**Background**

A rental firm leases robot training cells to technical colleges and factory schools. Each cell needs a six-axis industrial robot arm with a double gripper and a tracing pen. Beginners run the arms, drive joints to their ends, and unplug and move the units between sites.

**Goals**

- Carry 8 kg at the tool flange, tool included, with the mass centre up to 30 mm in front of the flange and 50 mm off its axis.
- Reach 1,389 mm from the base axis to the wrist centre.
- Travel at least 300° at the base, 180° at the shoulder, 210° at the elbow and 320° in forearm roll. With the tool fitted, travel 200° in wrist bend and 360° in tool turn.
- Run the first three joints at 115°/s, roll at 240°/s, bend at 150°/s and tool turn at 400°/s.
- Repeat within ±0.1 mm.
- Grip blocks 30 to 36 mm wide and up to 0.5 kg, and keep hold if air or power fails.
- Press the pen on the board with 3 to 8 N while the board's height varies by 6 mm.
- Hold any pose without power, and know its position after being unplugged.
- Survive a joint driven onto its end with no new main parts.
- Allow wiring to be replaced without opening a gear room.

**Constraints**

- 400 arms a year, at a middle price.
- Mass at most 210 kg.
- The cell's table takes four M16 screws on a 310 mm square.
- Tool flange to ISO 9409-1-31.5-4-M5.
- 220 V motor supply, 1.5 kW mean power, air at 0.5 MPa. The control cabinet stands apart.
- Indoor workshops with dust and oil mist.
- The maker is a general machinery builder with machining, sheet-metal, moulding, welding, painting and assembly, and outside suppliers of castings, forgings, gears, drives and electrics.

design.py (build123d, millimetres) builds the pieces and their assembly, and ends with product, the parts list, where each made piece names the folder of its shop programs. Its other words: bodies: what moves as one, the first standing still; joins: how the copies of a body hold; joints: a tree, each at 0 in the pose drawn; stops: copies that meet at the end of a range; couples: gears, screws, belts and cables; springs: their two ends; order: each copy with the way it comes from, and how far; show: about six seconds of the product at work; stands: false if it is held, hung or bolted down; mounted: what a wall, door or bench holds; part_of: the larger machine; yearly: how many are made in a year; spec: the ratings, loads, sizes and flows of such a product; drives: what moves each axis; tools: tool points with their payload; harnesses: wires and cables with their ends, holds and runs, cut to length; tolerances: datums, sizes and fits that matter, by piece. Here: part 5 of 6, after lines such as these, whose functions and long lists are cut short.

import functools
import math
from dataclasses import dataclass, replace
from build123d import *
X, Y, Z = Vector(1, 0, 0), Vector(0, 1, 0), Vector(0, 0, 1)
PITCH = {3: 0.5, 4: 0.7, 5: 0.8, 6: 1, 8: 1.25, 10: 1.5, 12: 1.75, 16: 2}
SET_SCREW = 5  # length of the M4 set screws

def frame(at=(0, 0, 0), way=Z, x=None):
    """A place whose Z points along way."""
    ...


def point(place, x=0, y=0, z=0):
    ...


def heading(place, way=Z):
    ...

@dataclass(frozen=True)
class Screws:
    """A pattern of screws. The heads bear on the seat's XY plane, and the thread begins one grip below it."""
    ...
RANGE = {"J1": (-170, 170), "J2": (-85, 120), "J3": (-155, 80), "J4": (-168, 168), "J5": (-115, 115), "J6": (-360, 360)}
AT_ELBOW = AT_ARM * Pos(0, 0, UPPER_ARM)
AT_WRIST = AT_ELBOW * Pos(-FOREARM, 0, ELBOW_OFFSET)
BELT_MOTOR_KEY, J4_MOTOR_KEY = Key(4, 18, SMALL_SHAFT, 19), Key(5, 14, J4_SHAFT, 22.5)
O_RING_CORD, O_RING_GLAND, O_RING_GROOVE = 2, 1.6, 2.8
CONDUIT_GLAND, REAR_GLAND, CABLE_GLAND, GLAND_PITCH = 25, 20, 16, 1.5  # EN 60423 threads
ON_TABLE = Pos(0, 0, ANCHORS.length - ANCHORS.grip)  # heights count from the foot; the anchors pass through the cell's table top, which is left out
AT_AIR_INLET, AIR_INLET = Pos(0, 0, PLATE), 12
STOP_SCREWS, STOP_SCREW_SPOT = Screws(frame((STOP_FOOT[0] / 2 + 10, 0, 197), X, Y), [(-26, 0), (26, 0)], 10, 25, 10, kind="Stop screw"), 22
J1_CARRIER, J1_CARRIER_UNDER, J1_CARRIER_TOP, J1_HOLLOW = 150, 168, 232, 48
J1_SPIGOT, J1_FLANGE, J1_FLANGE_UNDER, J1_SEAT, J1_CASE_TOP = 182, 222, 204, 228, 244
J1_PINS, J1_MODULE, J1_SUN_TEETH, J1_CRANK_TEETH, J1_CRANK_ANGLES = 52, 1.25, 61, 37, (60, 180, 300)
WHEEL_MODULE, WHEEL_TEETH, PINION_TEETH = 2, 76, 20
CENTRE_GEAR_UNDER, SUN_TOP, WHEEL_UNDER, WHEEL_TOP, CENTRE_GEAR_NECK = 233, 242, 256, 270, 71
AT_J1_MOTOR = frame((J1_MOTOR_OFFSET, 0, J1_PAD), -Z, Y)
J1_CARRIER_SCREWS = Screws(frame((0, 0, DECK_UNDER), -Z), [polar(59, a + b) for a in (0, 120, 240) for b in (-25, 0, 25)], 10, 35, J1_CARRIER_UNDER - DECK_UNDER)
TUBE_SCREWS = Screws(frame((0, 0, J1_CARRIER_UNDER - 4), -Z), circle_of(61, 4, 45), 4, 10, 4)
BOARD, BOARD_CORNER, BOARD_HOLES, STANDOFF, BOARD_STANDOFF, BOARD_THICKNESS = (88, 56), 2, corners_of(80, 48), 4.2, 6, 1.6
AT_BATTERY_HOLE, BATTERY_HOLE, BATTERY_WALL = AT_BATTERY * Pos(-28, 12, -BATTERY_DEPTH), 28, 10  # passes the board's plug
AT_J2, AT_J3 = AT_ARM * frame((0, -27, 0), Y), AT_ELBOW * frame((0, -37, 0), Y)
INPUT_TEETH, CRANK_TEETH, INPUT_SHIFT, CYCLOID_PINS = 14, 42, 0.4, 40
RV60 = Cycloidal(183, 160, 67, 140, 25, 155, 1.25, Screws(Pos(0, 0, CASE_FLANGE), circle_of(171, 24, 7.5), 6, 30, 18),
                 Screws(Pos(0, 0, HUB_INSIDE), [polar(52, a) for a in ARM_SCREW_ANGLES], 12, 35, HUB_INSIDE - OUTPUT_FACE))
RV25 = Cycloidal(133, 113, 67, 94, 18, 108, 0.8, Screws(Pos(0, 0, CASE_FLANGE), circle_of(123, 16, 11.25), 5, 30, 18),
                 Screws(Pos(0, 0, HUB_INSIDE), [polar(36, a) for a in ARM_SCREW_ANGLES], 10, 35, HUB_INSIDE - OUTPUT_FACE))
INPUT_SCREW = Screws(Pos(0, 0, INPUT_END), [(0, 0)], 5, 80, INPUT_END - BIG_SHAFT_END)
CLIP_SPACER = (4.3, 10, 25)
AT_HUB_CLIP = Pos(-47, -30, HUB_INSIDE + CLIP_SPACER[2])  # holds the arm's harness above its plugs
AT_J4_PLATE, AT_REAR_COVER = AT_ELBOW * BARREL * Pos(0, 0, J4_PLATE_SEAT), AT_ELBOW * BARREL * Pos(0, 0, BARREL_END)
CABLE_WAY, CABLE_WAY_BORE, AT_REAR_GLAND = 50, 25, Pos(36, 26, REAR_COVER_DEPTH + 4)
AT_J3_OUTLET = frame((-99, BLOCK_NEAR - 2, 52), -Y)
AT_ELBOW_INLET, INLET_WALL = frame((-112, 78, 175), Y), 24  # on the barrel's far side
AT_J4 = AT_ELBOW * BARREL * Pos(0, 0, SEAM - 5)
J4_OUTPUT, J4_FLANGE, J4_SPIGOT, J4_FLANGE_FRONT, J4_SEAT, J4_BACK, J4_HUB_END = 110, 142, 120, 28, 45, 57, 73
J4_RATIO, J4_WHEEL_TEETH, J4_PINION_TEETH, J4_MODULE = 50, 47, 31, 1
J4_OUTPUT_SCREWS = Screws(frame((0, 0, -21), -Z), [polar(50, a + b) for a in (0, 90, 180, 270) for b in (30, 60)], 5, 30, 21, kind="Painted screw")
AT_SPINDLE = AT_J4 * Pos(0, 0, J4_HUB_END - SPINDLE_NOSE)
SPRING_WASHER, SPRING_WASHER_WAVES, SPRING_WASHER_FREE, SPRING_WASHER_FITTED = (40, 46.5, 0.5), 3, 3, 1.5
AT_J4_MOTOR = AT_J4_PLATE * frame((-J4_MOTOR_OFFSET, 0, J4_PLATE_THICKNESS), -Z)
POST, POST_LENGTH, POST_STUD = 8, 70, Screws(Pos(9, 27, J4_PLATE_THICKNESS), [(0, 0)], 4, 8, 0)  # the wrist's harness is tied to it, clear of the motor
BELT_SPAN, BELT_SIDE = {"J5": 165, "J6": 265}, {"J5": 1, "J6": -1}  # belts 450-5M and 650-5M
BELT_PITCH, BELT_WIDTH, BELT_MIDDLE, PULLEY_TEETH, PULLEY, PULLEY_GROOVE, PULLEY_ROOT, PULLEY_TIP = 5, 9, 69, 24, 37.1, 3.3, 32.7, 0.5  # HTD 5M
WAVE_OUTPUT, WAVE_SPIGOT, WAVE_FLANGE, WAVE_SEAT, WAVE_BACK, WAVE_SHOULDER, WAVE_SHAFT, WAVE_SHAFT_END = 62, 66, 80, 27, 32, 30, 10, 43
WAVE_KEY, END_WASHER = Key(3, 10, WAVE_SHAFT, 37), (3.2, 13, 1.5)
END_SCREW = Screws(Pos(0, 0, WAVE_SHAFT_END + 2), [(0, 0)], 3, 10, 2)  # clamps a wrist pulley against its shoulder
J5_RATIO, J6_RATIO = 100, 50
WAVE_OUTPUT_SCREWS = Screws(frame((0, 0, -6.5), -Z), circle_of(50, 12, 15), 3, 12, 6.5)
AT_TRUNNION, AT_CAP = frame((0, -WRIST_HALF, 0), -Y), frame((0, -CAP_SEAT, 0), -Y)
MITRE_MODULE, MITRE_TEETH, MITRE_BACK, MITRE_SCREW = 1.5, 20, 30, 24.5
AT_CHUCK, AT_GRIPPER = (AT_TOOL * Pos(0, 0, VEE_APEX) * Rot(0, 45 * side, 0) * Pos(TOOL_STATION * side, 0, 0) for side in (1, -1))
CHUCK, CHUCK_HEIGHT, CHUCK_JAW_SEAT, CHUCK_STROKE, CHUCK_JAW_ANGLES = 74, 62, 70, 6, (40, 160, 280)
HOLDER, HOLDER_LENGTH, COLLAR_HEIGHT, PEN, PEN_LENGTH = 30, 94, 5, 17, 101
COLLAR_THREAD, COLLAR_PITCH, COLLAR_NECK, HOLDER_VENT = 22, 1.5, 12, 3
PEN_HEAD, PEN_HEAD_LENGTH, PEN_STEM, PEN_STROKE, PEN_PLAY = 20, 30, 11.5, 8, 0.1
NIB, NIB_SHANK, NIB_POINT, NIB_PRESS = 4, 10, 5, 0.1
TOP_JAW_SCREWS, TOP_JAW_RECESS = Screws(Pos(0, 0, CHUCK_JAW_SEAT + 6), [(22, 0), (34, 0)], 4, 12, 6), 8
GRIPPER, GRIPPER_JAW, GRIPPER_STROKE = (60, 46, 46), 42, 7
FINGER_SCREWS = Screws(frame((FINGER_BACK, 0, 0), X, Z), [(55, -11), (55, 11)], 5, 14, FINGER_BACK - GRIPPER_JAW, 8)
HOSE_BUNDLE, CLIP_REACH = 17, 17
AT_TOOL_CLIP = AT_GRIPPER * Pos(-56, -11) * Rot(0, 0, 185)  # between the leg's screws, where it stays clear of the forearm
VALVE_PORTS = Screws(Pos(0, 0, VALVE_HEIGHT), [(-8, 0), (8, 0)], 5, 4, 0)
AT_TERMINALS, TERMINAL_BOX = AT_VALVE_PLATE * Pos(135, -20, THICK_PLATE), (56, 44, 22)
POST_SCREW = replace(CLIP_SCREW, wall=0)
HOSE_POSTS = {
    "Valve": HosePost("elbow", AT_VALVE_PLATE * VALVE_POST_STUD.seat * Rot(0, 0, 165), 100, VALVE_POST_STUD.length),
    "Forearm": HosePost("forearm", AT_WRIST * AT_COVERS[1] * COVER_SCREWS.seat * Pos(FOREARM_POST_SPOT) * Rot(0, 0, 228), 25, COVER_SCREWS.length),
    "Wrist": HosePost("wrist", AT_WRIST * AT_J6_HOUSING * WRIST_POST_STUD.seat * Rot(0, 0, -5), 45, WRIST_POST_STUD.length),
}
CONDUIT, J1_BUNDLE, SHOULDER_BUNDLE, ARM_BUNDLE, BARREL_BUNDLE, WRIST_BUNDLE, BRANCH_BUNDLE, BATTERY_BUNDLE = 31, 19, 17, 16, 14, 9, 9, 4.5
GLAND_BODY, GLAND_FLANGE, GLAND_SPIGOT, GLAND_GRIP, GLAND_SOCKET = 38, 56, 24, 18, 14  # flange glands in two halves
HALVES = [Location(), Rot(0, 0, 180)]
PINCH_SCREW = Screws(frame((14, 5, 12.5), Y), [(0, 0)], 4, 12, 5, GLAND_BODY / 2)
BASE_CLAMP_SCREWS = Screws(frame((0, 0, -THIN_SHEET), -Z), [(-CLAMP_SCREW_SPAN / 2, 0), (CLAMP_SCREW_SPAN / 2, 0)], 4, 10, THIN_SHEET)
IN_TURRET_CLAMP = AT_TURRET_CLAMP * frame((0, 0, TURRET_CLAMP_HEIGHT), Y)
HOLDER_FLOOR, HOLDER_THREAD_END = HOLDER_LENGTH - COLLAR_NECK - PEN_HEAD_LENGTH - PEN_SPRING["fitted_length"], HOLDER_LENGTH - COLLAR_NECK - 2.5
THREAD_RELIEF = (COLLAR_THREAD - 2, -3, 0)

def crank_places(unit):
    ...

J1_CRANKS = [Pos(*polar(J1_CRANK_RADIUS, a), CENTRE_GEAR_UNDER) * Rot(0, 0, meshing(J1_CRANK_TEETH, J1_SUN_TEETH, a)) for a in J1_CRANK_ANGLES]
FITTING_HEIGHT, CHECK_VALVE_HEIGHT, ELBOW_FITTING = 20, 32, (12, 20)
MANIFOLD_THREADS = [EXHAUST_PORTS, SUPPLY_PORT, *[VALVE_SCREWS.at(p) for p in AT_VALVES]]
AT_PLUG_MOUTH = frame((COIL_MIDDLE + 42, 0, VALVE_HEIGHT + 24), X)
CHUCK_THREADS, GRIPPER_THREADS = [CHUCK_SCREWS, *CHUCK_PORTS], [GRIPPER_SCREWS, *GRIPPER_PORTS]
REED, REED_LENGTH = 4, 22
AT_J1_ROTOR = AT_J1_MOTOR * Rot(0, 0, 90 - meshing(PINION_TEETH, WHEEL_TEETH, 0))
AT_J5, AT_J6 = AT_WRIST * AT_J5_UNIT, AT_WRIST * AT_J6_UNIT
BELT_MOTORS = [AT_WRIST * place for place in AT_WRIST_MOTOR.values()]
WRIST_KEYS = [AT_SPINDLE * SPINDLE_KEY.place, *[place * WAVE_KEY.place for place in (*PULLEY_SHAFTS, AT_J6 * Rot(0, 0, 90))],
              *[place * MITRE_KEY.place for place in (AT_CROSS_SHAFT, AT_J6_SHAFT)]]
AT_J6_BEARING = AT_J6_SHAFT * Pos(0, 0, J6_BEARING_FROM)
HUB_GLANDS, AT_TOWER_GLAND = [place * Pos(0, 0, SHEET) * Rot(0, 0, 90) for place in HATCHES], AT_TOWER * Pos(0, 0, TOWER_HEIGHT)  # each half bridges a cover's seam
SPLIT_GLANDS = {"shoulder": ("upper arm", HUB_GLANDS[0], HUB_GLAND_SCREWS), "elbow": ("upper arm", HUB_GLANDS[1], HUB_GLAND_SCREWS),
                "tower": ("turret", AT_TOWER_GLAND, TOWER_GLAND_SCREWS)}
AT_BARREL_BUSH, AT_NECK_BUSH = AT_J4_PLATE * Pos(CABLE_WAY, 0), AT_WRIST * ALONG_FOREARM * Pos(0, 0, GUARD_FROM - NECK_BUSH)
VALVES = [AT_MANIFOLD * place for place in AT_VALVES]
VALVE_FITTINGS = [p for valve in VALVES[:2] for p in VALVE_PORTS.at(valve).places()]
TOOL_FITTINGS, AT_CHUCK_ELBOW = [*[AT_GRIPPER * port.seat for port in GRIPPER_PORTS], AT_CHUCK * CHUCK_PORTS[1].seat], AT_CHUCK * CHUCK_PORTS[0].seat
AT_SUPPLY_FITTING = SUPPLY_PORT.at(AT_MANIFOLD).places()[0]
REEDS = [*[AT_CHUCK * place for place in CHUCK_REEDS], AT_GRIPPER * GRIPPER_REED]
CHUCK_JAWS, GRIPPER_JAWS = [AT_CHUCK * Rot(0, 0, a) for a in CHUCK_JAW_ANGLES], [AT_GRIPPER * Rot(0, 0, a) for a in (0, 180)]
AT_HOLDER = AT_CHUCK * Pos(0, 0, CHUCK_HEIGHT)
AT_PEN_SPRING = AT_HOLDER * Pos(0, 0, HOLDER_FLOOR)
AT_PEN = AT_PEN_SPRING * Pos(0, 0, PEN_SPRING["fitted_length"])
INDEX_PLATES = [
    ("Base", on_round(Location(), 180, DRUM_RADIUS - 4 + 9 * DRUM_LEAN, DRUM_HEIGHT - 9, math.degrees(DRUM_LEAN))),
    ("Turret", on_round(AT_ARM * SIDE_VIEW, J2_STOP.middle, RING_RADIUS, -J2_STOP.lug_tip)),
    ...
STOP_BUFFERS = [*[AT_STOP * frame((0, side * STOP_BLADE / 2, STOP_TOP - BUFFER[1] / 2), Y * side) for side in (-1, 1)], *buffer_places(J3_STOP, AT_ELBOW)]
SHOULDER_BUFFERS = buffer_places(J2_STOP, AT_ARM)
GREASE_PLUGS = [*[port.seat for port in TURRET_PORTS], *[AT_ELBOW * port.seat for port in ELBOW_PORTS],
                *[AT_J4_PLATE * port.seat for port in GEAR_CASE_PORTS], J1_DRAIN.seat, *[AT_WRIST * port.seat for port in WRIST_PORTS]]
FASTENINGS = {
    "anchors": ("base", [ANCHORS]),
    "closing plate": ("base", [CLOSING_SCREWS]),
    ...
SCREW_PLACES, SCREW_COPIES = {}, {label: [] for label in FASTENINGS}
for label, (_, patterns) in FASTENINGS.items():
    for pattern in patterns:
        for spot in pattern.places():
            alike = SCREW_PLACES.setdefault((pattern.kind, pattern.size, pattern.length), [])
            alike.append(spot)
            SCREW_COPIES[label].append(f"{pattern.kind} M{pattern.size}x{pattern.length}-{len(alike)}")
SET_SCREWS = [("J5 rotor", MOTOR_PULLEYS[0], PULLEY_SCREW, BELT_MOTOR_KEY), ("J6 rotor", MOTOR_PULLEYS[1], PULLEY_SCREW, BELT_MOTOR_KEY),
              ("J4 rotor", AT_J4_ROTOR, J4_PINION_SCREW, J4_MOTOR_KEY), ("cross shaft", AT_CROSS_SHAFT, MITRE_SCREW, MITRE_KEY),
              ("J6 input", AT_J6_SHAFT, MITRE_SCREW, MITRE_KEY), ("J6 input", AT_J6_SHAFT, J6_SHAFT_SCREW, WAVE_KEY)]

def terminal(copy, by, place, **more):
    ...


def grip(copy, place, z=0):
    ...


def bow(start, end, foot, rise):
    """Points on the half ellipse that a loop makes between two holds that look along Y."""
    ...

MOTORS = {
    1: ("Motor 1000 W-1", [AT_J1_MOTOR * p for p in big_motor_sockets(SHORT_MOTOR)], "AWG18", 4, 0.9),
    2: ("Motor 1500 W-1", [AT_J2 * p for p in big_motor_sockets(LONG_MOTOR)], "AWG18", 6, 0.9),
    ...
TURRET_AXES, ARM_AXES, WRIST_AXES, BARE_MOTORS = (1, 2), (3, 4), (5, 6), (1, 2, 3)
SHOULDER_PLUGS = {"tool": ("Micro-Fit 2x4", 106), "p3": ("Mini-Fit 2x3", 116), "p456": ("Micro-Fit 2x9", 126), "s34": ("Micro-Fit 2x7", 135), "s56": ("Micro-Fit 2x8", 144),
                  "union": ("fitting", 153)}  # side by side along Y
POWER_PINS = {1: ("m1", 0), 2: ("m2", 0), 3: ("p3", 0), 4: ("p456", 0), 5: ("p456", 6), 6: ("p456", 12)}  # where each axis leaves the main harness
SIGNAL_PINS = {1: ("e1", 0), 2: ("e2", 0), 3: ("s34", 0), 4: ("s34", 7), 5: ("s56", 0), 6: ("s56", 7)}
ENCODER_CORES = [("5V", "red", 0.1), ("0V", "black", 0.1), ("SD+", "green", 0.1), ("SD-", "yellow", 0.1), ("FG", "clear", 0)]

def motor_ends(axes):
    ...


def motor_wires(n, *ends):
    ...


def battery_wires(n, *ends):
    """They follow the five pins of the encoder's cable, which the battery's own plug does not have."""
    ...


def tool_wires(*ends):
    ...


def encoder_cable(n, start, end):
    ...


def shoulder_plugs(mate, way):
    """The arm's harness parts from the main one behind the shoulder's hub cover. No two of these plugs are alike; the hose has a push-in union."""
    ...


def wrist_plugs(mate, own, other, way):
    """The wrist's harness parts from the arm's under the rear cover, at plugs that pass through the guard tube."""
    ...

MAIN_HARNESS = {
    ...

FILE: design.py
    "runs": [
        {"via": ["power", 160, "base"], "cover": "ties"},
        {"via": ["signal", 160, "base"], "cover": "ties"},
        ["air", 155, "base"],
        ["power", 100, [190, -20, 55], "earth"],
        ["power", 250, [150, 30, 140], "base_earth"],
        ["base", 508, [45, 0, 54], [4, 0, 95], [0, 0, 180], [0, 0, 310], "tower"],
        {"via": ["tower", 165, [-3, 38, 478], "turret"], "cover": "sleeve"},
        {"via": ["tower", 195, [-22, 20, 468], [-35, 55, 430], [-10, 80, 398], "m1"], "cover": "sleeve"},
        {"via": ["tower", 135, [-6, 22, 486], [-2, 54, 468], "e1"], "cover": "sleeve"},
        {"via": ["tower", 180, [-10, -28, 470], [-18, -58, 410], "clip"], "cover": "sleeve"},
        {"via": ["clip", 138, [-30, -128, 392], [-70, -132, 420], "m2"], "cover": "sleeve"},
        {"via": ["clip", 178, [-40, -140, 402], [-90, -175, 440], "e2"], "cover": "sleeve"},
        {"via": ["tower", 185, [2, -20, 462], [2, -44, 410], [0, -60, 358], "box"], "cover": "sleeve"},
        ["box", 85, [10, -112, 335], "battery"],
        {"via": ["turret", 340, *bow(IN_TURRET_CLAMP, HUB_GLANDS[0], 185, 80), "shoulder"], "cover": "braid"},
        ["shoulder", 143, [-160, 130, 565], [-145, 110, 585], "arm_earth"],
        *[["shoulder", length, [-170, (y + 150) / 2, 510], [-192, y, 472], name] for (name, (_, y)), length in zip(SHOULDER_PLUGS.items(), (163, 153, 153, 150, 146, 148))],
    ],
    "wires": [*[wire for n in MOTORS for wire in motor_wires(n, ("power", 6 * n - 6), POWER_PINS[n])],
              *[wire for n in MOTORS for wire in battery_wires(n, ("battery", 2 * n - 2 - len(ENCODER_CORES)), SIGNAL_PINS[n])],
              *[["PE", f"power.{pin}", f"{end}.1", "AWG16 flex green-yellow"] for pin, end in ((38, "arm_earth"), ("PE", "base_earth"), (40, "earth"))],
              *tool_wires(("signal", 30), ("tool", 0))],
    "cables": [*[encoder_cable(n, ("signal", 5 * n - 5), SIGNAL_PINS[n]) for n in MOTORS], {"kind": "PU hose 6x4", "d": 6, "from": "air", "to": "union"}],
}

# The arm's harness comes with its conduit on. One end drops through the upper arm to the shoulder; the other goes into the elbow, one plug at a time,
# through the open body of its gland. Only the two plugs of the J3 motor, whose gland is small, get their housings afterwards.
ARM_HARNESS = {
    "name": "Arm",
    "after": SCREW_COPIES["arm earth"][0],
    "ends": {
        **shoulder_plugs("Main", Z), **motor_ends(ARM_AXES), **wrist_plugs("Wrist", "", "arm_", -X),
        "io": terminal("Terminal box-1", "M12 8", AT_TERMINALS * frame((TERMINAL_BOX[0] / 2, 8, 13), X), keyed="tool sleeve"),
        "supply": terminal("Check valve-1", "fitting", AT_SUPPLY_FITTING * Pos(0, 0, CHECK_VALVE_HEIGHT)),
    },
    "holds": {
        "clip": grip("Harness clip-1", AT_J2 * AT_HUB_CLIP * frame((CLIP_REACH, 0, ARM_BUNDLE / 2 + 2), -Y)),
        "hub": grip("Hub gland half-1", HUB_GLANDS[1], GLAND_GRIP + 3),
        "elbow": grip("Conduit gland-1", AT_ELBOW * AT_ELBOW_INLET, 21),
        "side": grip("Cable gland-1", AT_ELBOW * AT_J3_OUTLET, 13),
        "rear": grip("Rear gland half-1", AT_REAR_COVER * AT_REAR_GLAND, 13),
        "barrel": grip("Barrel grommet-1", AT_BARREL_BUSH, 8),
        "fork": {"at": [-135, -118, 1195], "along": [1, -0.2, 0.2]},
    },
    "runs": [
        *[[name, length, "clip"] for name, length in zip(SHOULDER_PLUGS, (66, 58, 59, 59, 62, 73))],
        {"via": ["clip", 592, [-195, 120, 700], [-170, 108, 1030], [-170, 120, 1082], "hub"], "cover": "sleeve"},
        {"via": ["hub", 450, *bow(HUB_GLANDS[1], AT_ELBOW * AT_ELBOW_INLET, 195, 108), "elbow"], "cover": "conduit 23"},
        {"via": ["elbow", 220, [-282, 42, 1255], [-278, 24, 1210], [-272, -3, 1172], "side"], "cover": "grey sleeve"},
        {"via": ["side", 185, [-250, -98, 1168], "fork"], "cover": "grey sleeve"},
        {"via": ["fork", 60, "m3"], "cover": "grey sleeve"},
        {"via": ["fork", 90, "e3"], "cover": "grey sleeve"},
        {"via": ["elbow", 243, [-260, 48, 1275], [-200, 48, 1271], [-140, 49, 1260], "barrel"], "cover": "sleeve"},
        {"via": ["barrel", 130, [-40, 28, 1228], "m4"], "cover": "sleeve"},
        {"via": ["barrel", 145, [-30, 34, 1228], "e4"], "cover": "sleeve"},
        *[["barrel", length, f"{kind}{n}"] for kind in "me" for n, length in zip(WRIST_AXES, (38, 40))],
        ["barrel", 140, [-30, 38, 1278], "rear"],
        {"via": ["rear", 190, [85, 25, 1320], "io"], "cover": "sleeve"},
        ["rear", 370, [95, 34, 1320], [40, 20, 1362], "supply"],
    ],
    "wires": [*[wire for n in (*ARM_AXES, *WRIST_AXES) for wire in (*motor_wires(n, POWER_PINS[n], (f"m{n}", 0)), *battery_wires(n, SIGNAL_PINS[n], (f"e{n}", 0)))],
              *tool_wires(("tool", 0), ("io", 0))],
    "cables": [*[encoder_cable(n, SIGNAL_PINS[n], (f"e{n}", 0)) for n in (*ARM_AXES, *WRIST_AXES)], {"kind": "PU hose 6x4", "d": 6, "from": "union", "to": "supply"}],
}

WRIST_HARNESS = {
    "name": "Wrist",
    "after": SCREW_COPIES["arm earth"][0],
    "ends": {**wrist_plugs("Arm", "arm_", "", X), **motor_ends(WRIST_AXES)},
    "holds": {"post": {"tie": "Harness post-1", "at": point(ON_TABLE * AT_J4_PLATE * POST_STUD.seat, 0, -(POST + WRIST_BUNDLE) / 2, POST_LENGTH - 6), "along": X},
              "neck": grip("Neck grommet-1", AT_NECK_BUSH, 5)},
    "runs": [
        *[[f"arm_{plug}", length, [15, 30, 1265], "post"] for plug, length in (("m5", 100), ("m6", 100), ("e5", 130), ("e6", 100))],
        ["post", 415, [-75, 0, 1256], [-200, 0, 1255], "neck"],
        {"via": ["neck", 245, [-450, 0, 1252], [-510, -10, 1217], "m5"], "cover": "sleeve"},
        {"via": ["neck", 255, [-450, -2, 1252], [-510, -26, 1217], "e5"], "cover": "sleeve"},
        {"via": ["neck", 145, [-450, 0, 1258], [-505, -5, 1290], "m6"], "cover": "sleeve"},
        {"via": ["neck", 150, [-450, 2, 1258], [-505, 12, 1290], "e6"], "cover": "sleeve"},
    ],
    "wires": [wire for n in WRIST_AXES for wire in (*motor_wires(n, (f"arm_m{n}", 0), (f"m{n}", 0)), *battery_wires(n, (f"arm_e{n}", 0), (f"e{n}", 0)))],
    "cables": [encoder_cable(n, (f"arm_e{n}", 0), (f"e{n}", 0)) for n in WRIST_AXES],
}

VALVE_LEADS = [{
    "name": f"Valve {k}",
    "ends": {"box": terminal("Terminal box-1", "lead", AT_TERMINALS * Pos(0, 13 * (k - 2), TERMINAL_BOX[2])), "coil": terminal(f"Valve plug-{k}", "lead", valve * AT_PLUG_MOUTH)},
    "runs": [["box", 122, "coil"]],
    "cables": [{"kind": "2x0.25 white cable", "d": 3.8, "from": "box", "to": "coil", "cores": [[f"Y{k}", "1", "1", "brown", 0.1], ["0V", "2", "2", "blue", 0.1]]}],
} for k, valve in enumerate(VALVES, 1)]

IN_HOSE_CLIP = frame((CLIP_REACH, 0, HOSE_BUNDLE / 2 + 2), -Y)
AT_HOSE_GRIP = AT_TOOL_CLIP * IN_HOSE_CLIP
HOSE_ENDS = [*[(f"Push-in fitting-{k}", place * Pos(0, 0, FITTING_HEIGHT)) for k, place in enumerate(TOOL_FITTINGS, 5)],
             ("Elbow fitting-1", AT_CHUCK_ELBOW * frame((ELBOW_FITTING[1], 0, ELBOW_FITTING[0]), X))]
REED_ENDS = [place * frame((REED / 2, 0, 4), X) for place in REEDS]


def arch(end, height):
    """The top of the loop that a hose or lead makes from the clip to its end."""
    return ON_TABLE.position + (AT_HOSE_GRIP.position + end.position) / 2 + heading(AT_GRIPPER, Y) * height


# The hose is held on every link. Its first length winds half round the forearm's neck with J4, the second hangs in a sag that J5 draws on,
# and the third is long enough to wind once round the J6 housing, either way.
# This tool's bracket meets the forearm from 118 degrees of J5, so its range ends at 115. The range of J6 is the bare arm's.
TOOL_HARNESS = {
    "name": "Tool",
    "ends": {
        **{f"v{k}": terminal(f"Push-in fitting-{k}", "fitting", VALVE_FITTINGS[k - 1] * Pos(0, 0, FITTING_HEIGHT)) for k in (1, 2, 3, 4)},
        **{f"g{k}": terminal(copy, "fitting", place) for k, (copy, place) in enumerate(HOSE_ENDS, 1)},
        **{f"r{k}": terminal(f"Reed switch-{k}", "lead", place) for k, place in enumerate(REED_ENDS, 1)},
        "box": terminal("Terminal box-1", "lead", AT_TERMINALS * frame((-TERMINAL_BOX[0] / 2, -10, 13), -X)),
    },
    "holds": {**{name.lower(): grip(f"Hose clip-{k}", post.clip * IN_HOSE_CLIP) for k, (name, post) in enumerate(HOSE_POSTS.items(), 2)}, "clip": grip("Hose clip-1", AT_HOSE_GRIP)},
    "runs": [
        *[[f"v{k}", length, "valve"] for k, length in enumerate((105, 108, 84, 88), 1)],
        ["box", 310, [-150, -45, 1375], [-215, -42, 1435], [-230, 0, 1472], "valve"],
        {"via": ["valve", 575, [-199, 152, 1460], [-198, 241, 1424], [-259, 266, 1362], [-324, 206, 1330], [-381, 128, 1315], "forearm"], "cover": "red spiral"},
        {"via": ["forearm", 550, [-485, 100, 1200], [-520, 100, 1135], [-610, 100, 1115], [-720, 100, 1160], [-835, 100, 1205], "wrist"], "cover": "red spiral"},
        {"via": ["wrist", 620, [-889, 122, 1357], [-904, 204, 1415], [-929, 292, 1377], [-945, 279, 1282], [-940, 183, 1254], "clip"], "cover": "red spiral"},
        *[["clip", length, arch(HOSE_ENDS[k - 1][1], length / 3), f"g{k}"] for k, length in ((1, 205), (2, 225), (4, 335))],
        ["clip", 360, [-955, 45, 1372], [-1025, 10, 1388], [-1078, -5, 1344], [-1078, -15, 1275], "g3"],
        *[["clip", length, arch(REED_ENDS[k - 1], 50), f"r{k}"] for k, length in enumerate((275, 265, 205), 1)],
    ],
    "cables": [*[{"kind": "orange PU hose 6x4", "d": 6, "from": f"v{k}", "to": f"g{k}"} for k in (1, 2, 3, 4)],
               *[{"kind": "2x0.14 white robot cable", "d": 2.8, "from": "box", "to": f"r{k}",
                  "cores": [["+24V", str(2 * k - 1), "1", "brown", 0.02], [f"X{k}", str(2 * k), "2", "blue", 0.02]]} for k in (1, 2, 3)]],
}
HARNESSES = [MAIN_HARNESS, ARM_HARNESS, WRIST_HARNESS, *VALVE_LEADS, TOOL_HARNESS]


# ======== The product
ORANGE, BLACK, ANODISED = "#dc7c38 paint", "#17151a paint", "#26252b"
SCREW_KINDS = {"Screw": {"finish": "zinc steel"}, "Painted screw": {"finish": ORANGE}, "Earth screw": {"finish": "zinc steel"},
               "Seal screw": {"finish": "zinc steel"}, "Anchor screw": {"finish": "blackened steel", "hosted": True}}
LOCKING = {**dict.fromkeys(SCREW_KINDS, "10.9 with thread lock"), "Earth screw": "8.8, serrated under the head", "Seal screw": "8.8 with thread sealant"}


def each(piece, *numbers):
    return [f"{piece}-{n}" for n in numbers or [1]]


def one(*pieces):
    return [f"{piece}-1" for piece in pieces]


def made(material, finish, *threads):
    return {"material": material, "finish": finish, **({"threads": list(threads)} if threads else {})}


def bought(name, grams, finish="steel", material="steel", tapped=(), threads=()):
    threads = [*threads, *[t for screws in tapped for t in screws.threads()]]
    return {"bought": name, "grams": grams, "finish": finish, "material": material, **({"threads": threads} if threads else {})}


def stud(d, pitch, start, end, male=True):
    return {"male": male, "d": d, "pitch": pitch, "from": [0, 0, start], "to": [0, 0, end]}


MADE = {
    "Base": made("cast iron", BLACK),
    "Closing plate": made("steel DC01", BLACK),
    "Connector plate": made("mild steel S235", BLACK),
    "Cable tube": made("steel C45", "blackened steel"),
    "Centre gear": made("case-hardening steel 16MnCr5", "steel"),
    "Centre wheel": made("case-hardening steel 16MnCr5", "steel"),
    "Bearing spacer": made("steel C45", "steel"),
    "J1 pinion": made("case-hardening steel 16MnCr5", "steel"),
    "Turret": made("ductile iron", ORANGE),
    "Stop block": made("alloy steel 42CrMo4", "blackened steel"),
    "Battery cover": made("steel DC01", ORANGE),
    "Battery board": made("FR4", "green"),
    "Stop buffer": made("TPU", "black rubber"),
    "Shoulder buffer": made("TPU", "black rubber"),
    "Zero plate": made("stainless steel 304", "stainless steel"),
    "Index plate": made("stainless steel 304", "stainless steel"),
    "J2 input gear": made("case-hardening steel 16MnCr5", "steel"),
    "J3 input gear": made("case-hardening steel 16MnCr5", "steel"),
    "Upper arm": made("ductile iron", ORANGE),
    "Shoulder hub cover": made("mild steel S235", ORANGE),
    "Elbow hub cover": made("mild steel S235", ORANGE),
    "Elbow housing": made("aluminium A356", ORANGE),
    "Rear cover": made("aluminium A356", ORANGE),
    "J4 spindle": made("steel C45", "steel"),
    "J4 gear wheel": made("case-hardening steel 16MnCr5", "steel"),
    "J4 pinion": made("case-hardening steel 16MnCr5", "steel"),
    "J4 motor plate": made("aluminium 6061-T6", "aluminium"),
    "J4 gear case": made("aluminium 6061-T6", "aluminium"),
    "Tube bush": made("acetal (POM)", "white plastic"),
    "Forearm": made("aluminium A356", ORANGE),
    "Guard tube": made("aluminium 6061-T6", "aluminium"),
    "Side cover": made("aluminium A356", ORANGE),
    "Wrist motor plate": made("mild steel S235", "zinc steel"),
    "Motor pulley": made("aluminium 6061-T6", "aluminium"),
    "Wrist pulley": made("aluminium 6061-T6", "aluminium"),
    "Wrist body": made("aluminium A356", ORANGE),
    "Trunnion": made("steel C45", "steel"),
    "Bearing cap": made("aluminium 6061-T6", "aluminium"),
    "Cross shaft": made("steel C45", "steel"),
    "J6 shaft": made("steel C45", "steel"),
    "J6 housing": made("aluminium A356", f"{ANODISED} paint"),
    "Tool flange": made("steel C45", "blackened steel"),
    "Tool plate": made("aluminium 6061-T6", ANODISED),
    "Tool bracket": made("aluminium 6061-T6", ANODISED),
    "Chuck jaw": made("aluminium 6061-T6", ANODISED),
    "Gripper finger": made("aluminium 6061-T6", ANODISED),
    "Pen holder": made("aluminium 6061-T6", "#8a7c7c", stud(COLLAR_THREAD, COLLAR_PITCH, HOLDER_LENGTH, HOLDER_THREAD_END, False)),
    "Pen collar": made("brass C360", "brass", stud(COLLAR_THREAD, COLLAR_PITCH, THREAD_RELIEF[1], -COLLAR_NECK)),
    "Pen spring": made("spring steel", "steel"),
    "Pen": made("acetal (POM)", "white plastic"),
    "Valve plate": made("aluminium 5052-H32", "aluminium"),
    "Cross shaft spacer": made("steel C45", "steel"),
    "Tube liner": made("acetal (POM)", "white plastic"),
    "Harness tower": made("aluminium 6061-T6", ANODISED),
}

SERVO = "AC servo motor {} frame 220 V {} W {} N m at {} rpm, {} rpm at most, with 24 V holding brake {} N m and 17-bit absolute encoder, keyed shaft {}"
SERVO_1500, SERVO_1000 = (SERVO.format(130, *size, "shortened to 19x35, tapped M5, with oil seal") for size in ((1500, 6, 2500, 3000, 12), (1000, 4, 2500, 3000, 8)))
SERVO_400 = SERVO.format(60, 400, 1.27, 3000, 5000, 1.3, "14x30 with oil seal")
SERVO_200, SERVO_100 = SERVO.format(60, 200, 0.64, 3000, 5000, 1.3, "11x30"), SERVO.format(60, 100, 0.32, 3000, 5000, 0.4, "11x30")
J1_REDUCER = "hollow cycloidal reducer RV-50C, ratio 32.54, with angular contact output bearings"
J2_REDUCER, J3_REDUCER = (f"cycloidal reducer RV-{size}N, ratio 121, with angular contact output bearings and output seal" for size in (60, 25))
J4_REDUCER = f"hollow strain wave reducer size 32, ratio {J4_RATIO}, sealed, with crossed roller bearing"
J5_REDUCER, J6_REDUCER = (f"strain wave reducer size 17, ratio {ratio}, sealed, with input shaft and crossed roller bearing" for ratio in (J5_RATIO, J6_RATIO))
# The grip outlasts a failure: each valve closes its jaws when it has no current, a check valve keeps the air in, and springs hold without air.
AIR_CHUCK, AIR_GRIPPER = (f"pneumatic {kind} gripper, cylinder bore {d}, 5 bar, with closing spring" for kind, d in (("three-jaw", 50), ("wide parallel", 20)))
BOUGHT = {
    "Motor 1500 W": bought(SERVO_1500, 7300, "#2b2b2e paint", "aluminium"),
    "Rotor 1500 W": bought(SERVO_1500, 2200, tapped=[INPUT_SCREW]),
    "Motor 1000 W": bought(SERVO_1000, 6200, "#2b2b2e paint", "aluminium"),
    "Rotor 1000 W": bought(SERVO_1000, 1700, tapped=[INPUT_SCREW]),
    "Motor 400 W": bought(SERVO_400, 1130, BLACK, "aluminium"),
    "Rotor 400 W": bought(SERVO_400, 370),
    "Motor 200 W": bought(SERVO_200, 900, BLACK, "aluminium"),
    "Rotor 200 W": bought(SERVO_200, 250),
    "Motor 100 W": bought(SERVO_100, 640, BLACK, "aluminium"),
    "Rotor 100 W": bought(SERVO_100, 160),
    "J1 reducer case": bought(J1_REDUCER, 6600),
    "J1 reducer carrier": bought(J1_REDUCER, 7400, tapped=[J1_CARRIER_SCREWS, TUBE_SCREWS]),
    "J1 crank gear": bought(J1_REDUCER, 200),
    "J2 reducer case": bought(J2_REDUCER, 2800),
    "J2 reducer carrier": bought(J2_REDUCER, 5640, tapped=[RV60.arm_screws]),
    "J2 crank gear": bought(J2_REDUCER, 230),
    "J2 output seal": bought(J2_REDUCER, 30, "black rubber", "rubber NBR"),
    "J3 reducer case": bought(J3_REDUCER, 1300),
    "J3 reducer carrier": bought(J3_REDUCER, 2200, tapped=[RV25.arm_screws]),
    "J3 crank gear": bought(J3_REDUCER, 150),
    "J3 output seal": bought(J3_REDUCER, 20, "black rubber", "rubber NBR"),
    "J4 circular spline": bought(J4_REDUCER, 1400),
    "J4 flexspline": bought(J4_REDUCER, 1150, tapped=[J4_OUTPUT_SCREWS]),
    "J4 wave generator": bought(J4_REDUCER, 550),
    **{f"{axis} circular spline": bought(name, 220) for axis, name in (("J5", J5_REDUCER), ("J6", J6_REDUCER))},
    **{f"{axis} flexspline": bought(name, 360, tapped=[WAVE_OUTPUT_SCREWS]) for axis, name in (("J5", J5_REDUCER), ("J6", J6_REDUCER))},
    **{f"{axis} wave generator": bought(name, 130, tapped=[END_SCREW]) for axis, name in (("J5", J5_REDUCER), ("J6", J6_REDUCER))},
    "Bevel gear": bought("hardened mitre bevel gear, module 1.5, 20 teeth, bore 10 with keyway", 55, tapped=[Screws(frame((12, 0, MITRE_SCREW), X), [(0, 0)], 4, 0, 0, 7)]),
    **{f"{axis} belt": bought(f"toothed belt HTD {2 * span + PULLEY_TEETH * BELT_PITCH}-5M-{BELT_WIDTH}", span // 10, "black rubber", "rubber CR") for axis, span in BELT_SPAN.items()},
    **{f"Bearing {size} {side} ring": {"bought": f"BEARING {size}"} for size in (6900, 6003) for side in ("inner", "outer")},  # the 6900s are sealed
    **{f"Bearing 6809 {side} ring": bought("ball bearing 6809 45x58x7", 20) for side in ("inner", "outer")},
    **{f"Bearing 6807 {side} ring": bought("sealed ball bearing 6807 35x47x7", 15) for side in ("inner", "outer")},
    "J1 lip seal": bought("radial shaft seal 45x58x7 NBR", 12, "black rubber", "rubber NBR"),
    "J1 output seal": bought("radial shaft seal 180x200x13 NBR", 130, "black rubber", "rubber NBR"),
    "J4 lip seal": bought("radial shaft seal 38x47x7 NBR", 8, "black rubber", "rubber NBR"),
    "J6 lip seal": bought("radial shaft seal 62x72x7 NBR", 12, "black rubber", "rubber NBR"),
    **{f"{axis} O-ring": {"bought": f"ORING {d - 2 * O_RING_GLAND:g}x2", "material": "rubber NBR"}
       for axis, d in (("Tube", J1_HOLLOW), ("J1", J1_SPIGOT), ("J2", RV60.spigot), ("J3", RV25.spigot))},
    "Motor O-ring": {"bought": "ORING 110x2", "material": "rubber NBR"},
    "Circlip": {**bought("circlip without lugs, shaft snap ring SW 45x1.5", 4, "blackened steel", "spring steel"), "flexible": True},
    "J4 wave washer": {**bought("wave spring washer for ball bearings {}x{}x{}, {} waves, {} high, 40 N/mm".format(*SPRING_WASHER, SPRING_WASHER_WAVES, SPRING_WASHER_FREE),
                                2, "blackened steel", "spring steel"), "flexible": True},
    "Parallel key": bought("parallel key DIN 6885 A 6x6x22", 6),
    "Wheel key": bought("parallel key DIN 6885 A 4x4x10", 1),
    **{name: bought(f"parallel key DIN 6885 A {key.width}x{key.width}x{key.length}", grams)
       for name, key, grams in (("Pinion key", J4_MOTOR_KEY, 2.5), ("Pulley key", BELT_MOTOR_KEY, 2), ("Wrist key", WAVE_KEY, 0.7))},
    "Pulley washer": bought("shaft end washer 3.2x13x1.5", 1.5),
    "Shim": bought("shim ring DIN 988 10x16x0.5", 0.5),
    "Case dowel": {"bought": "ISO2338 4x12"},
    "Harness post": bought(f"hexagon spacer M4x{POST_LENGTH} with stud", 30, "zinc steel", threads=[stud(4, PITCH[4], 0, -POST_STUD.length)]),
    **{f"{name} post": bought(f"hexagon spacer M4x{post.length}, tapped, with stud {post.stud} long", round(0.43 * post.length), "zinc steel",
                              tapped=[POST_SCREW.at(Pos(0, 0, post.length))], threads=[stud(4, PITCH[4], 0, -post.stud)]) for name, post in HOSE_POSTS.items()},
    "Shaft end washer": bought("shaft end washer GB/T 892 28x3", 14),
    "Flange dowel": {"bought": "ISO2338 5x16"},
    "Standoff": {"bought": f"STANDOFF M3x{BOARD_STANDOFF}"},
    "Grease plug": {"bought": "ISO4026 M8x8 with thread sealant", "finish": ORANGE},
    "Set screw": {"bought": f"ISO4026 M4x{SET_SCREW} with thread lock"},
    **{f"{kind} M{size}x{length}": {"bought": f"ISO4762 M{size}x{length} {LOCKING[kind]}", **SCREW_KINDS[kind]} for kind, size, length in SCREW_PLACES if kind in SCREW_KINDS},
    "Stop screw M10x25": bought("hexagon flange screw DIN 6921 M10x25 10.9, yellow zinc, with thread lock", 30, "brass", threads=[stud(10, 1.5, 0, -STOP_SCREWS.length)]),
    "Power socket": bought("heavy-duty bulkhead socket, size 16B, 40 crimp contacts and leading PE contact, 500 V 16 A", 240, "grey paint", "aluminium"),
    "Signal socket": bought("heavy-duty bulkhead socket, size 10B, 42 crimp contacts, 250 V 10 A", 190, "grey paint", "aluminium"),
    "Air inlet": bought("push-in bulkhead union for 6 mm hose", 18, "nickel", "brass", threads=[stud(AIR_INLET, 1, 0, -12)]),
    "Air inlet nut": bought("lock nut M12x1", 4, "nickel", "brass", threads=[stud(AIR_INLET, 1, 4, 0, False)]),
    "Base harness clamp": bought("split cable clamp block", 45, "black plastic", "PA6", tapped=[BASE_CLAMP_SCREWS]),
    "Turret harness clamp": bought("rubber-lined cable clamp block, saddle with riser", 55, "black plastic", "PA6"),
    "Turret clamp cap": bought("rubber-lined cable clamp block, cap", 22, "black plastic", "PA6"),

    "Conduit gland": bought("swivel conduit gland M25x1.5 with split cable grip", 35, "black plastic", "PA6", threads=[stud(CONDUIT_GLAND, GLAND_PITCH, 0, -9)]),
    "Hub gland half": bought("half shell of a flange gland with rubber-lined cable grip and conduit swivel", 17, "black plastic", "PA6", [PINCH_SCREW.at(HALVES[1])]),
    **{f"{name} gland half": bought(f"half shell of a flange gland with rubber-lined cable grip {bundle}", 12, "black plastic", "PA6", [PINCH_SCREW.at(HALVES[1])])
       for name, bundle in (("Tower", J1_BUNDLE), ("Shoulder", SHOULDER_BUNDLE))},
    "Rear gland half": bought("half shell of a split cable gland M20x1.5", 6, "black plastic", "PA6", threads=[stud(REAR_GLAND, GLAND_PITCH, 0, -9)]),
    "Cable gland": bought("cable gland M16x1.5", 8, "black plastic", "PA6", threads=[stud(CABLE_GLAND, GLAND_PITCH, 0, -9)]),
    "Barrel grommet": bought("split strain relief grommet for a 25 mm hole", 6, "black rubber", "rubber NBR"),
    "Battery grommet": bought(f"split strain relief grommet for a {BATTERY_HOLE} mm hole", 9, "black rubber", "rubber NBR"),
    "Neck grommet": bought("split strain relief grommet for a 19 mm hole", 3, "black rubber", "rubber NBR"),
    "Hose clip": bought(f"rubber-lined P-clip {HOSE_BUNDLE}, 12 wide", 8, "black rubber"),
    "Harness clip": bought(f"rubber-lined P-clip {ARM_BUNDLE}, 12 wide", 8, "black rubber"),
    "Clip spacer": bought("spacer sleeve {}x{}x{}".format(*CLIP_SPACER), 12, "zinc steel"),
    "Cable clip": bought(f"rubber-lined P-clip {BRANCH_BUNDLE}, 12 wide", 6, "black rubber"),
    "Chuck body": bought(AIR_CHUCK, 520, "aluminium", "aluminium", CHUCK_THREADS),
    "Chuck slide": bought(AIR_CHUCK, 30, tapped=[TOP_JAW_SCREWS]),
    "Gripper body": bought(AIR_GRIPPER, 360, "aluminium", "aluminium", GRIPPER_THREADS),
    "Gripper slide": bought(AIR_GRIPPER, 90, "aluminium", tapped=[FINGER_SCREWS]),
    "Pen nib": bought(f"replaceable stylus nib, shank {NIB}x{NIB_SHANK}", 0.2, "black plastic", "PA6"),
    "Reed switch": bought("reed switch 24 V for a 4 mm round slot, with clamp screw and lead", 3, "black plastic", "PA6"),
    "Manifold": bought("valve manifold, three stations", 200, "aluminium", "aluminium", MANIFOLD_THREADS),
    "Solenoid valve": bought("5/2 solenoid valve 24 V 2.5 W, spring return", 130, "#3a3c40 paint", "aluminium", [VALVE_PORTS]),
    "Valve plug": bought("valve plug DIN 43650 B with lamp and freewheel diode", 20, "white plastic", "PA6"),
    "Silencer": bought("sintered silencer M8", 12, "brass", "brass", threads=[stud(8, 1.25, 0, -6)]),
    "Push-in fitting": bought("push-in fitting M5 for 6 mm hose", 6, "nickel", "brass", threads=[stud(5, 0.8, 0, -4)]),
    "Check valve": bought("push-in check valve M5 for 6 mm hose, flow toward the thread", 10, "nickel", "brass", threads=[stud(5, 0.8, 0, -4)]),
    "Port plug": bought("hexagon blanking plug M5 with sealing ring", 2, "nickel", "brass", threads=[stud(5, 0.8, 0, -4)]),
    "Elbow fitting": bought("swivel push-in elbow M5 for 6 mm hose", 8, "#8080e0 plastic", "PBT-GF30", threads=[stud(5, 0.8, 0, -4)]),
    "Terminal box": bought("sensor and valve distribution box 24 V", 70, "grey plastic", "PA6"),
}

CRANK_BODIES = {"J1": ("base", J1_CRANKS, Z), "J2": ("upper arm", [AT_J2 * p for p in crank_places(RV60)], -Y), "J3": ("upper arm", [AT_J3 * p for p in crank_places(RV25)], -Y)}
BODIES = {
    "base": one("Base"),
    "turret": [*one("Turret", "J1 reducer case", "J1 O-ring", "J1 lip seal", "Battery cover", "Battery board", "Turret harness clamp", "Zero plate", "J2 reducer case", "J2 O-ring"),
               *one("J2 output seal", "Motor 1000 W", "Motor 1500 W"), *each("Motor O-ring", 1, 2), *each("Standoff", 1, 2, 3, 4), "Cable clip-1", "Index plate-2",
               *each("Shoulder buffer", 1, 2), *each("Grease plug", 1, 2, 3, 4), *one("Harness tower", "Turret clamp cap", "Battery grommet"), *each("Tower gland half", 1, 2)],
    "upper arm": [*one("Upper arm", "J2 reducer carrier", "J3 reducer carrier"), *each("Shoulder hub cover", 1, 2), *each("Elbow hub cover", 1, 2),
                  *each("Hub gland half", 1, 2), *each("Shoulder gland half", 1, 2), *one("Clip spacer", "Harness clip"), *each("Index plate", 3, 4)],
    "elbow": [*one("Elbow housing", "Rear cover", "J3 reducer case", "J3 O-ring", "J4 circular spline", "J4 motor plate", "Barrel grommet", "Motor 400 W",
                   "Bearing 6807 outer ring", "Valve plate", "Manifold", "Terminal box"), "Motor 1000 W-2", "Motor O-ring-3", *one("Conduit gland", "Cable gland"),
              *each("Stop buffer", 3, 4), *each("Grease plug", 5, 6, 7, 8, 9), *each("Index plate", 5, 6), *each("Case dowel", 1, 2), *each("Rear gland half", 1, 2),
              *one("J3 output seal", "J4 gear case", "J4 lip seal", "J4 wave washer", "Tube bush", "Harness post", "Check valve"),
              *each("Solenoid valve", 1, 2, 3), *each("Valve plug", 1, 2, 3), *each("Silencer", 1, 2), *each("Push-in fitting", 1, 2, 3, 4), *each("Port plug", 1, 2)],
    "forearm": [*one("Forearm", "J4 flexspline", "Neck grommet", "Guard tube", "Motor 100 W", "J5 belt", "J6 belt", "J5 circular spline", "Bearing cap", "Motor 200 W"),
                "Bearing 6807 outer ring-2", *each("Side cover", 1, 2), *each("Wrist motor plate", 1, 2), *each("Index plate", 7, 8)],
    "wrist": [*one("Wrist body", "J5 flexspline", "Trunnion", "Bearing 6003 outer ring", "J6 circular spline", "J6 housing", "J6 lip seal"), "Bearing 6807 inner ring-2",
              "Zero plate-2", *each("Bearing 6900 outer ring", 1, 2), *each("Grease plug", 11, 12)],
    "flange": [*one("Tool flange", "J6 flexspline", "Flange dowel", "Tool plate", "Tool bracket", "Hose clip", "Chuck body", "Gripper body"),
               *each("Reed switch", 1, 2, 3), *each("Push-in fitting", 5, 6, 7), "Elbow fitting-1"],
    **{f"{axis} crank {k}": each(f"{axis} crank gear", k) for axis, (_, places, _) in CRANK_BODIES.items() for k in range(1, len(places) + 1)},
    "centre gear": [*one("Centre gear", "Wheel key", "Centre wheel"), *each("Bearing 6809 outer ring", 1, 2)],
    "J1 rotor": one("Rotor 1000 W", "Parallel key", "J1 pinion", "Shaft end washer"),
    "J2 rotor": ["Rotor 1500 W-1", "Parallel key-2", "J2 input gear-1"],
    "J3 rotor": ["Rotor 1000 W-2", "Parallel key-3", "J3 input gear-1"],
    "J4 spindle": one("J4 wave generator", "J4 spindle", "J4 gear wheel", "Bearing 6807 inner ring", "Wrist key"),
    "J4 rotor": one("Rotor 400 W", "Pinion key", "J4 pinion"),
    "J5 input": [*one("J5 wave generator", "Wrist pulley", "Pulley washer"), "Wrist key-2"],
    "J5 rotor": one("Rotor 200 W", "Pulley key", "Motor pulley"),
    "J6 input": [*one("J6 wave generator", "J6 shaft", "Bearing 6003 inner ring"), "Bevel gear-2", "Shim-2", *each("Wrist key", 4, 6)],
    "cross shaft": [*one("Cross shaft", "Cross shaft spacer", "Bevel gear", "Shim"), "Wrist pulley-2", "Pulley washer-2", *each("Wrist key", 3, 5), *each("Bearing 6900 inner ring", 1, 2)],
    "J6 rotor": ["Rotor 100 W-1", "Pulley key-2", "Motor pulley-2"],
    "pen": one("Pen holder", "Pen collar", "Pen spring"),
    "pen tip": one("Pen", "Pen nib"),
    **{f"chuck jaw {k}": [f"Chuck slide-{k}", f"Chuck jaw-{k}"] for k in (1, 2, 3)},
    **{f"finger {k}": [f"Gripper slide-{k}", f"Gripper finger-{k}"] for k in (1, 2)},
}
for label, (body_name, _) in FASTENINGS.items():
    BODIES[body_name] += SCREW_COPIES[label]
for number, (post_name, hose_post) in enumerate(HOSE_POSTS.items(), 2):
    BODIES[hose_post.body] += [f"{post_name} post-1", f"Hose clip-{number}"]
for number, (body_name, *_) in enumerate(SET_SCREWS, 1):
    BODIES[body_name].append(f"Set screw-{number}")


def hinge(name, on, place, axis, moves=None):
    return {"name": name, "type": "hinge", "on": on, "moves": moves or name, "at": point(ON_TABLE * place), "axis": axis, **({"range": RANGE[name]} if name in RANGE else {})}


JOINTS = [
    hinge("J1", "base", Pos(0, 0, J1_FLANGE_UNDER), Z, "turret"),
    hinge("J2", "turret", AT_J2 * Pos(0, 0, RV60.seat), -Y, "upper arm"),
    hinge("J3", "upper arm", AT_J3 * Pos(0, 0, RV25.seat), -Y, "elbow"),
    hinge("J4", "elbow", AT_J4 * Pos(0, 0, J4_FLANGE_FRONT), -X, "forearm"),
    hinge("J5", "forearm", AT_WRIST, -Y, "wrist"),
    hinge("J6", "wrist", AT_J6 * Pos(0, 0, 20), -X, "flange"),
    *[hinge(f"{name} crank {k}", on, place, axis) for name, (on, places, axis) in CRANK_BODIES.items() for k, place in enumerate(places, 1)],
    hinge("centre gear", "base", Pos(0, 0, WHEEL_UNDER), Z),
    hinge("J1 rotor", "turret", AT_J1_MOTOR, Z),
    hinge("J2 rotor", "turret", AT_J2, -Y),
    hinge("J3 rotor", "elbow", AT_J3, -Y),
    hinge("J4 spindle", "elbow", AT_SPINDLE, -X),
    hinge("J4 rotor", "elbow", AT_J4_MOTOR, -X),
    hinge("J5 input", "forearm", AT_J5 * Pos(0, 0, WAVE_SEAT), -Y),
    hinge("J5 rotor", "forearm", BELT_MOTORS[0], -Y),
    hinge("J6 input", "wrist", AT_J6_BEARING, -X),
    hinge("cross shaft", "wrist", AT_WRIST * AT_TRUNNION, -Y),
    hinge("J6 rotor", "forearm", BELT_MOTORS[1], -Y),
    # The chuck's jaws close on the pen holder 1 mm before the end of their stroke.
    *[{"name": f"{jaw} {k}", "type": "slide", "on": "flange", "moves": f"{jaw} {k}", "at": point(ON_TABLE * place, 20, 0, z), "axis": heading(place, X), **travel}
      for jaw, places, z, travel in (("chuck jaw", CHUCK_JAWS, 57, {"range": [-1, CHUCK_STROKE - 1], "after": {"pen": 20}}), ("finger", GRIPPER_JAWS, 27, {"range": [0, GRIPPER_STROKE]}))
      for k, place in enumerate(places, 1)],
    {"name": "pen", "type": "slide", "on": "flange", "moves": "pen", "at": point(ON_TABLE * AT_HOLDER, z=12), "axis": heading(AT_CHUCK), "range": [0, 20],
     "comes_out": True, "holds_by": ["Chuck jaw-1", "Pen holder-1"]},
    {"name": "pen tip", "type": "slide", "on": "pen", "moves": "pen tip", "at": point(ON_TABLE * AT_PEN, z=PEN_HEAD_LENGTH), "axis": -heading(AT_CHUCK), "range": [0, PEN_STROKE]},
]
STOPS = [{"joint": "pen tip", "at": 0, "between": ["Pen-1", "Pen collar-1"]}, {"joint": "pen tip", "at": PEN_STROKE, "between": ["Pen-1", "Pen holder-1"]}]
SPRINGS = [{"copy": "Pen spring-1", "from": ["pen", point(ON_TABLE * AT_PEN_SPRING)], "to": ["pen tip", point(ON_TABLE * AT_PEN)]}]


def couple(follows, drive, ratio, *between, **more):
    return {"follows": follows, "drive": drive, **({"ratio": ratio} if ratio else {}), "between": between, **more}


# The motors of J1 to J3 ride on the reducers' cases, which adds one turn to each ratio.
J1_SUN_RATIO = J1_PINS * J1_CRANK_TEETH / J1_SUN_TEETH
INPUT_RATIO = -(CRANK_TEETH / INPUT_TEETH + 1 / CYCLOID_PINS)
COUPLES = [
    *[couple(f"{axis} crank {k}", axis, ratio, f"{axis} crank gear-{k}", f"{axis} reducer {output}-1", unit=True)
      for axis, ratio, output in (("J1", J1_PINS, "case"), ("J2", -CYCLOID_PINS, "carrier"), ("J3", CYCLOID_PINS, "case")) for k in range(1, len(CRANK_BODIES[axis][1]) + 1)],
    couple("centre gear", "J1 crank 1", -J1_CRANK_TEETH / J1_SUN_TEETH, "Centre gear-1", "J1 crank gear-1"),
    couple("J1 rotor", "centre gear", -WHEEL_TEETH / PINION_TEETH * (1 + 1 / J1_SUN_RATIO), "J1 pinion-1", "Centre wheel-1"),
    couple("J2 rotor", "J2 crank 1", INPUT_RATIO, "J2 input gear-1", "J2 crank gear-1"),
    couple("J3 rotor", "J3 crank 1", INPUT_RATIO, "J3 input gear-1", "J3 crank gear-1"),
    couple("J4 spindle", "J4", -J4_RATIO, "J4 wave generator-1", "J4 flexspline-1", unit=True),
    couple("J4 rotor", "J4 spindle", -J4_WHEEL_TEETH / J4_PINION_TEETH, "J4 pinion-1", "J4 gear wheel-1"),
    couple("J5 input", "J5", -J5_RATIO, "J5 wave generator-1", "J5 flexspline-1", unit=True),
    couple("J5 rotor", "J5 input", None, "Motor pulley-1", "Wrist pulley-1", belt="J5 belt-1"),
    couple("J6 input", "J6", -J6_RATIO, "J6 wave generator-1", "J6 flexspline-1", unit=True),
    couple("cross shaft", "J6 input", -1, "Bevel gear-1", "Bevel gear-2"),
    couple("J6 rotor", "cross shaft", None, "Motor pulley-2", "Wrist pulley-2", belt="J6 belt-1"),
]


def servo(joint, watts, number, rated, peak, speed, **more):
    return {"joint": joint, "by": [f"Motor {watts} W-{number}", f"Rotor {watts} W-{number}"], "rated": rated, "peak": peak, "speed": speed, "brake": True, **more}


# The reducers of J2 and J3 bear 600 and 245 N m at 15 rpm, the mean speed of a move; the level arm with its payload asks 465 and 155.
# J4's motor brings 1.9 N m to its sealed unit, whose own drag takes up to 1.0 at full speed.
DRIVES = [
    servo("J1", 1000, 1, 390, 1150, 130), servo("J2", 1500, 1, 570, 1000, 130), servo("J3", 1000, 2, 230, 410, 130),
    servo("J4", 400, 1, 34, 100, 270), servo("J5", 200, 1, 31, 70, 170), servo("J6", 100, 1, 11, 33, 455, **{"with": "J5"}),
    *[{"joint": f"chuck jaw {k}", "by": ["Chuck body-1", f"Chuck slide-{k}"], "rated": 187, "peak": 204, "speed": 40} for k in (1, 2, 3)],
    *[{"joint": f"finger {k}", "by": ["Gripper body-1", f"Gripper slide-{k}"], "rated": 65, "peak": 104, "speed": 60} for k in (1, 2)],
]

# Flange sealant closes the faces under the reducers' carriers and the J5 unit's output, round their screws too, and those under the J4 gear case, the J4 motor,
# the trunnion, the J6 unit, the J6 housing and all covers; it is not drawn
JOINS = [
    *[[f"Bearing 6809 outer ring-{k}", "Centre gear-1", "press"] for k in (1, 2)],
    *[[f"Bearing 6900 inner ring-{k}", "Cross shaft-1", "press"] for k in (1, 2)],
    ["Bearing 6807 inner ring-1", "J4 spindle-1", "press"], ["Bearing 6807 inner ring-2", "Trunnion-1", "press"], ["Bearing 6003 inner ring-1", "J6 shaft-1", "press"],
    ["J4 gear wheel-1", "J4 spindle-1", "press"],
    ["Flange dowel-1", "Tool flange-1", "press"], *[[f"Case dowel-{k}", "J4 motor plate-1", "press"] for k in (1, 2)],  # m6 in H7, drawn size on size
    ["J1 lip seal-1", "Turret-1", "press"], ["J1 output seal-1", "Base-1", "press"], ["J4 lip seal-1", "J4 gear case-1", "press"], ["J6 lip seal-1", "J6 housing-1", "press"],
    ["Barrel grommet-1", "J4 motor plate-1", "press"], ["Neck grommet-1", "Forearm-1", "press"], ["Tube bush-1", "J4 motor plate-1", "press"], ["Guard tube-1", "Forearm-1", "glue"],
    ["Tube liner-1", "Cable tube-1", "press"], ["Battery grommet-1", "Turret-1", "press"], ["Pen nib-1", "Pen-1", "press"],
    *[[f"Standoff-{k}", "Battery cover-1", "press"] for k in (1, 2, 3, 4)],  # self-clinching: their heads are sunk into the sheet
    *[[f"Stop buffer-{k}", "Stop block-1" if k < 3 else "Elbow housing-1", "glue"] for k in (1, 2, 3, 4)],
    *[[f"Shoulder buffer-{k}", "Turret-1", "glue"] for k in (1, 2)],
    ["Centre wheel-1", "Centre gear-1", "glue"],  # retaining compound; the wheel's key carries its torque
    ["Zero plate-1", "Turret-1", "glue"], ["Zero plate-2", "Wrist body-1", "glue"],
    *[[f"Index plate-{k}", f"{piece}-1", "glue"] for k, (piece, _) in enumerate(INDEX_PLATES, 1)],
    *[[f"Reed switch-{k}", "Chuck body-1" if k < 3 else "Gripper body-1", "clamp"] for k in (1, 2, 3)],  # a screw in the switch wedges it in the slot
    *[[f"Valve plug-{k}", f"Solenoid valve-{k}", "press"] for k in (1, 2, 3)],  # pushed on, then held by its own centre screw
]


def put(names, way=None, travel=40):
    return {"put": [names] if isinstance(names, str) else names, **({"from": way, "travel": travel} if way is not None else {})}


def drive_in(label):
    pattern = FASTENINGS[label][1][0]
    return put(SCREW_COPIES[label], heading(pattern.seat), pattern.length + 2)


def led_in(label, side, clear=2):
    """Screws that come in from both sides, under something that stands over their heads."""
    pattern = FASTENINGS[label][1][0]
    offsets = [(place.position - pattern.seat.position).dot(side) for place in pattern.places()]
    return [{"put": [name for name, offset in zip(SCREW_COPIES[label], offsets) if offset * way > 0], "path": [heading(pattern.seat) * (pattern.length + clear), side * way * 150]}
            for way in (-1, 1)]


def set_screw(number):
    return put(f"Set screw-{number}", heading(SET_SCREWS[number - 1][1], X), 16)


def group(name, way, travel, *steps):
    return {"group": name, "steps": list(steps)}, put(f"@{name}", way, travel)


def face_on(piece, places, *numbers):
    """Small pieces that go on along their own Z."""
    return [put(f"{piece}-{k}", heading(places[k - 1]), 12) for k in numbers]


def halves(piece, place):
    """Two halves come from opposite sides, meet round the harness, and go down onto their seat."""
    return [{"put": [f"{piece}-{k}"], "path": [heading(place) * 6, heading(place * half, Y) * 30]} for k, half in enumerate(HALVES, 1)]


def split_gland(name, piece):
    place = SPLIT_GLANDS[name][1]
    return [*halves(piece, place), drive_in(f"{name} pinch 1"), drive_in(f"{name} pinch 2"), put(SCREW_COPIES[f"{name} gland"], heading(place), 60)]


def plugs(*numbers):
    return face_on("Grease plug", GREASE_PLUGS, *numbers)


def wrist_keys(*numbers):
    return face_on("Wrist key", WRIST_KEYS, *numbers)


def bearing(size, number=1):
    return [f"Bearing {size} {side} ring-{number}" for side in ("inner", "outer")]


def cycloidal(axis):
    return [*one(f"{axis} reducer case", f"{axis} reducer carrier"), *each(f"{axis} crank gear", *range(1, len(CRANK_BODIES[axis][1]) + 1))]


def strain_wave(axis):
    return one(f"{axis} circular spline", f"{axis} flexspline", f"{axis} wave generator")


def motor(axis):
    return next(drive["by"] for drive in DRIVES if drive["joint"] == axis)


def axial_drive(axis, number):
    return [*group(f"{axis} drive", -Y, 130, put(motor(axis)), put(f"Motor O-ring-{number}", Y), put(f"Parallel key-{number}", X), put(f"{axis} input gear-1", Y),
                   drive_in(f"{axis} input gear")), drive_in(f"{axis} motor")]


def belt_drive(axis, number):
    out = Y * BELT_SIDE[axis]
    return [*group(f"{axis} drive", out, 120, put(motor(axis)), put(f"Wrist motor plate-{number}", out), drive_in(f"{axis} motor"), put(f"Pulley key-{number}", X),
                   put(f"Motor pulley-{number}", out), set_screw(number)), drive_in(f"{axis} plate"), *wrist_keys(number + 1), put(f"{axis} belt-1", out),
            put(f"Wrist pulley-{number}", out), put(f"Pulley washer-{number}", out), drive_in(f"{axis} pulley")]


CHUCK_WAY, GRIPPER_WAY = heading(AT_CHUCK), heading(AT_GRIPPER)
ORDER = [
    put("Base-1"),
    *group("J1 stop", Z, 60, put("Stop block-1"), *face_on("Stop buffer", STOP_BUFFERS, 1, 2)), drive_in("stop block"),
    put("J1 output seal-1", Z, 70), *plugs(10),
    *group("turret", Z, 90,
           put(cycloidal("J1")), *group("cable tube", -Z, 140, put("Cable tube-1"), put("Tube O-ring-1", Z, 130)), drive_in("cable tube"),
           *group("centre gear", Z, 70, put("Centre gear-1"), put("Wheel key-1", X), put("Centre wheel-1", Z), put(bearing(6809, 1), -Z), put("Bearing spacer-1", Z),
                  put(bearing(6809, 2), Z)),
           put("Circlip-1", Z), put("J1 O-ring-1", Z, 80), put("Turret-1", Z, 120), drive_in("J1 case"), put("J1 lip seal-1", Z),
           *face_on("Shoulder buffer", SHOULDER_BUFFERS, 1, 2), *plugs(1, 2, 3, 4), put("Zero plate-1", Z, 10)),
    drive_in("J1 carrier"),
    put("Tube liner-1", Z, 150), put("Harness tower-1", Z), drive_in("tower"),
    *group("J1 drive", Z, 120, put(motor("J1")), put("Motor O-ring-1", -Z), put("Parallel key-1", heading(AT_J1_ROTOR, X)), put("J1 pinion-1", -Z),
           put("Shaft end washer-1", -Z), drive_in("J1 pinion")),
    drive_in("J1 motor"),
    *group("J2 reducer", Y, 80, put([*cycloidal("J2"), "J2 output seal-1"]), put("J2 O-ring-1", -Y)),
    drive_in("J2 case"),
    put("Upper arm-1", Y, 60),
    drive_in("J2 carrier"),
    *axial_drive("J2", 2),
    *group("elbow", -Y, 60, put("Elbow housing-1"), *group("J3 reducer", Y, 80, put([*cycloidal("J3"), "J3 output seal-1"]), put("J3 O-ring-1", -Y)), drive_in("J3 case"),
           put("Conduit gland-1", Y), put("Cable gland-1", -Y), *face_on("Stop buffer", STOP_BUFFERS, 3, 4), *plugs(5, 6, 7)),
    drive_in("J3 carrier"),
    *axial_drive("J3", 3),
    drive_in("hub ports"),
    put(strain_wave("J4"), -X, 90),
    drive_in("J4 case"),
    *group("J4 drive", X, 340, put("J4 motor plate-1"), put("Tube bush-1", -X), put(each("Case dowel", 1, 2), -X), put("Harness post-1", X), put(motor("J4"), X), drive_in("J4 motor"),
           put("J4 wave washer-1", -X), *group("spindle", -X, 40, put("J4 spindle-1"), put("J4 gear wheel-1", X), put(bearing(6807, 1), X)),
           put("Pinion key-1", -Y, 10), put("J4 pinion-1", -X), set_screw(3),
           *group("gear case", -X, 250, put("J4 gear case-1"), put("J4 lip seal-1", -X)), drive_in("J4 gear case"), *wrist_keys(1), *plugs(8, 9)),
    drive_in("J4 plate"),
    *group("forearm", -X, 320, put("Forearm-1"), put("Guard tube-1", X)),
    *led_in("J4 output", Z),
    put("Wrist body-1", -X, 110), put(strain_wave("J5"), Y), drive_in("J5 case"), drive_in("J5 output"),
    *group("trunnion", -Y, 60, put("Cross shaft-1"), put(bearing(6900, 1), -Y, 50), put("Cross shaft spacer-1", -Y, 50), put("Trunnion-1", -Y, 50), put(bearing(6900, 2), -Y),
           put("Shim-1", Y), *wrist_keys(5), put("Bevel gear-1", Y), set_screw(4), put(bearing(6807, 2), -Y)),
    drive_in("trunnion"), put("Bearing cap-1", -Y), drive_in("bearing cap"),
    *group("J6 unit", -X, 80, put("J6 housing-1"), put(strain_wave("J6"), X, 50), drive_in("J6 case"), put("J6 lip seal-1", -X), *wrist_keys(4),
           *group("J6 shaft", X, 40, put("J6 shaft-1"), put(bearing(6003), X), put("Shim-2", X), *wrist_keys(6), put("Bevel gear-2", X), set_screw(5)), set_screw(6)),
    drive_in("J6 housing"), *plugs(11, 12), put("Zero plate-2", -Y), put("Tool flange-1", -X), drive_in("tool flange"),
    *belt_drive("J5", 1), *belt_drive("J6", 2),
    drive_in("base earth"), drive_in("arm earth"),
    put("Barrel grommet-1", X, 100), {"put": ["Neck grommet-1"], "path": [X * -82, Y * 100]}, put("Battery grommet-1", -Y, 60),
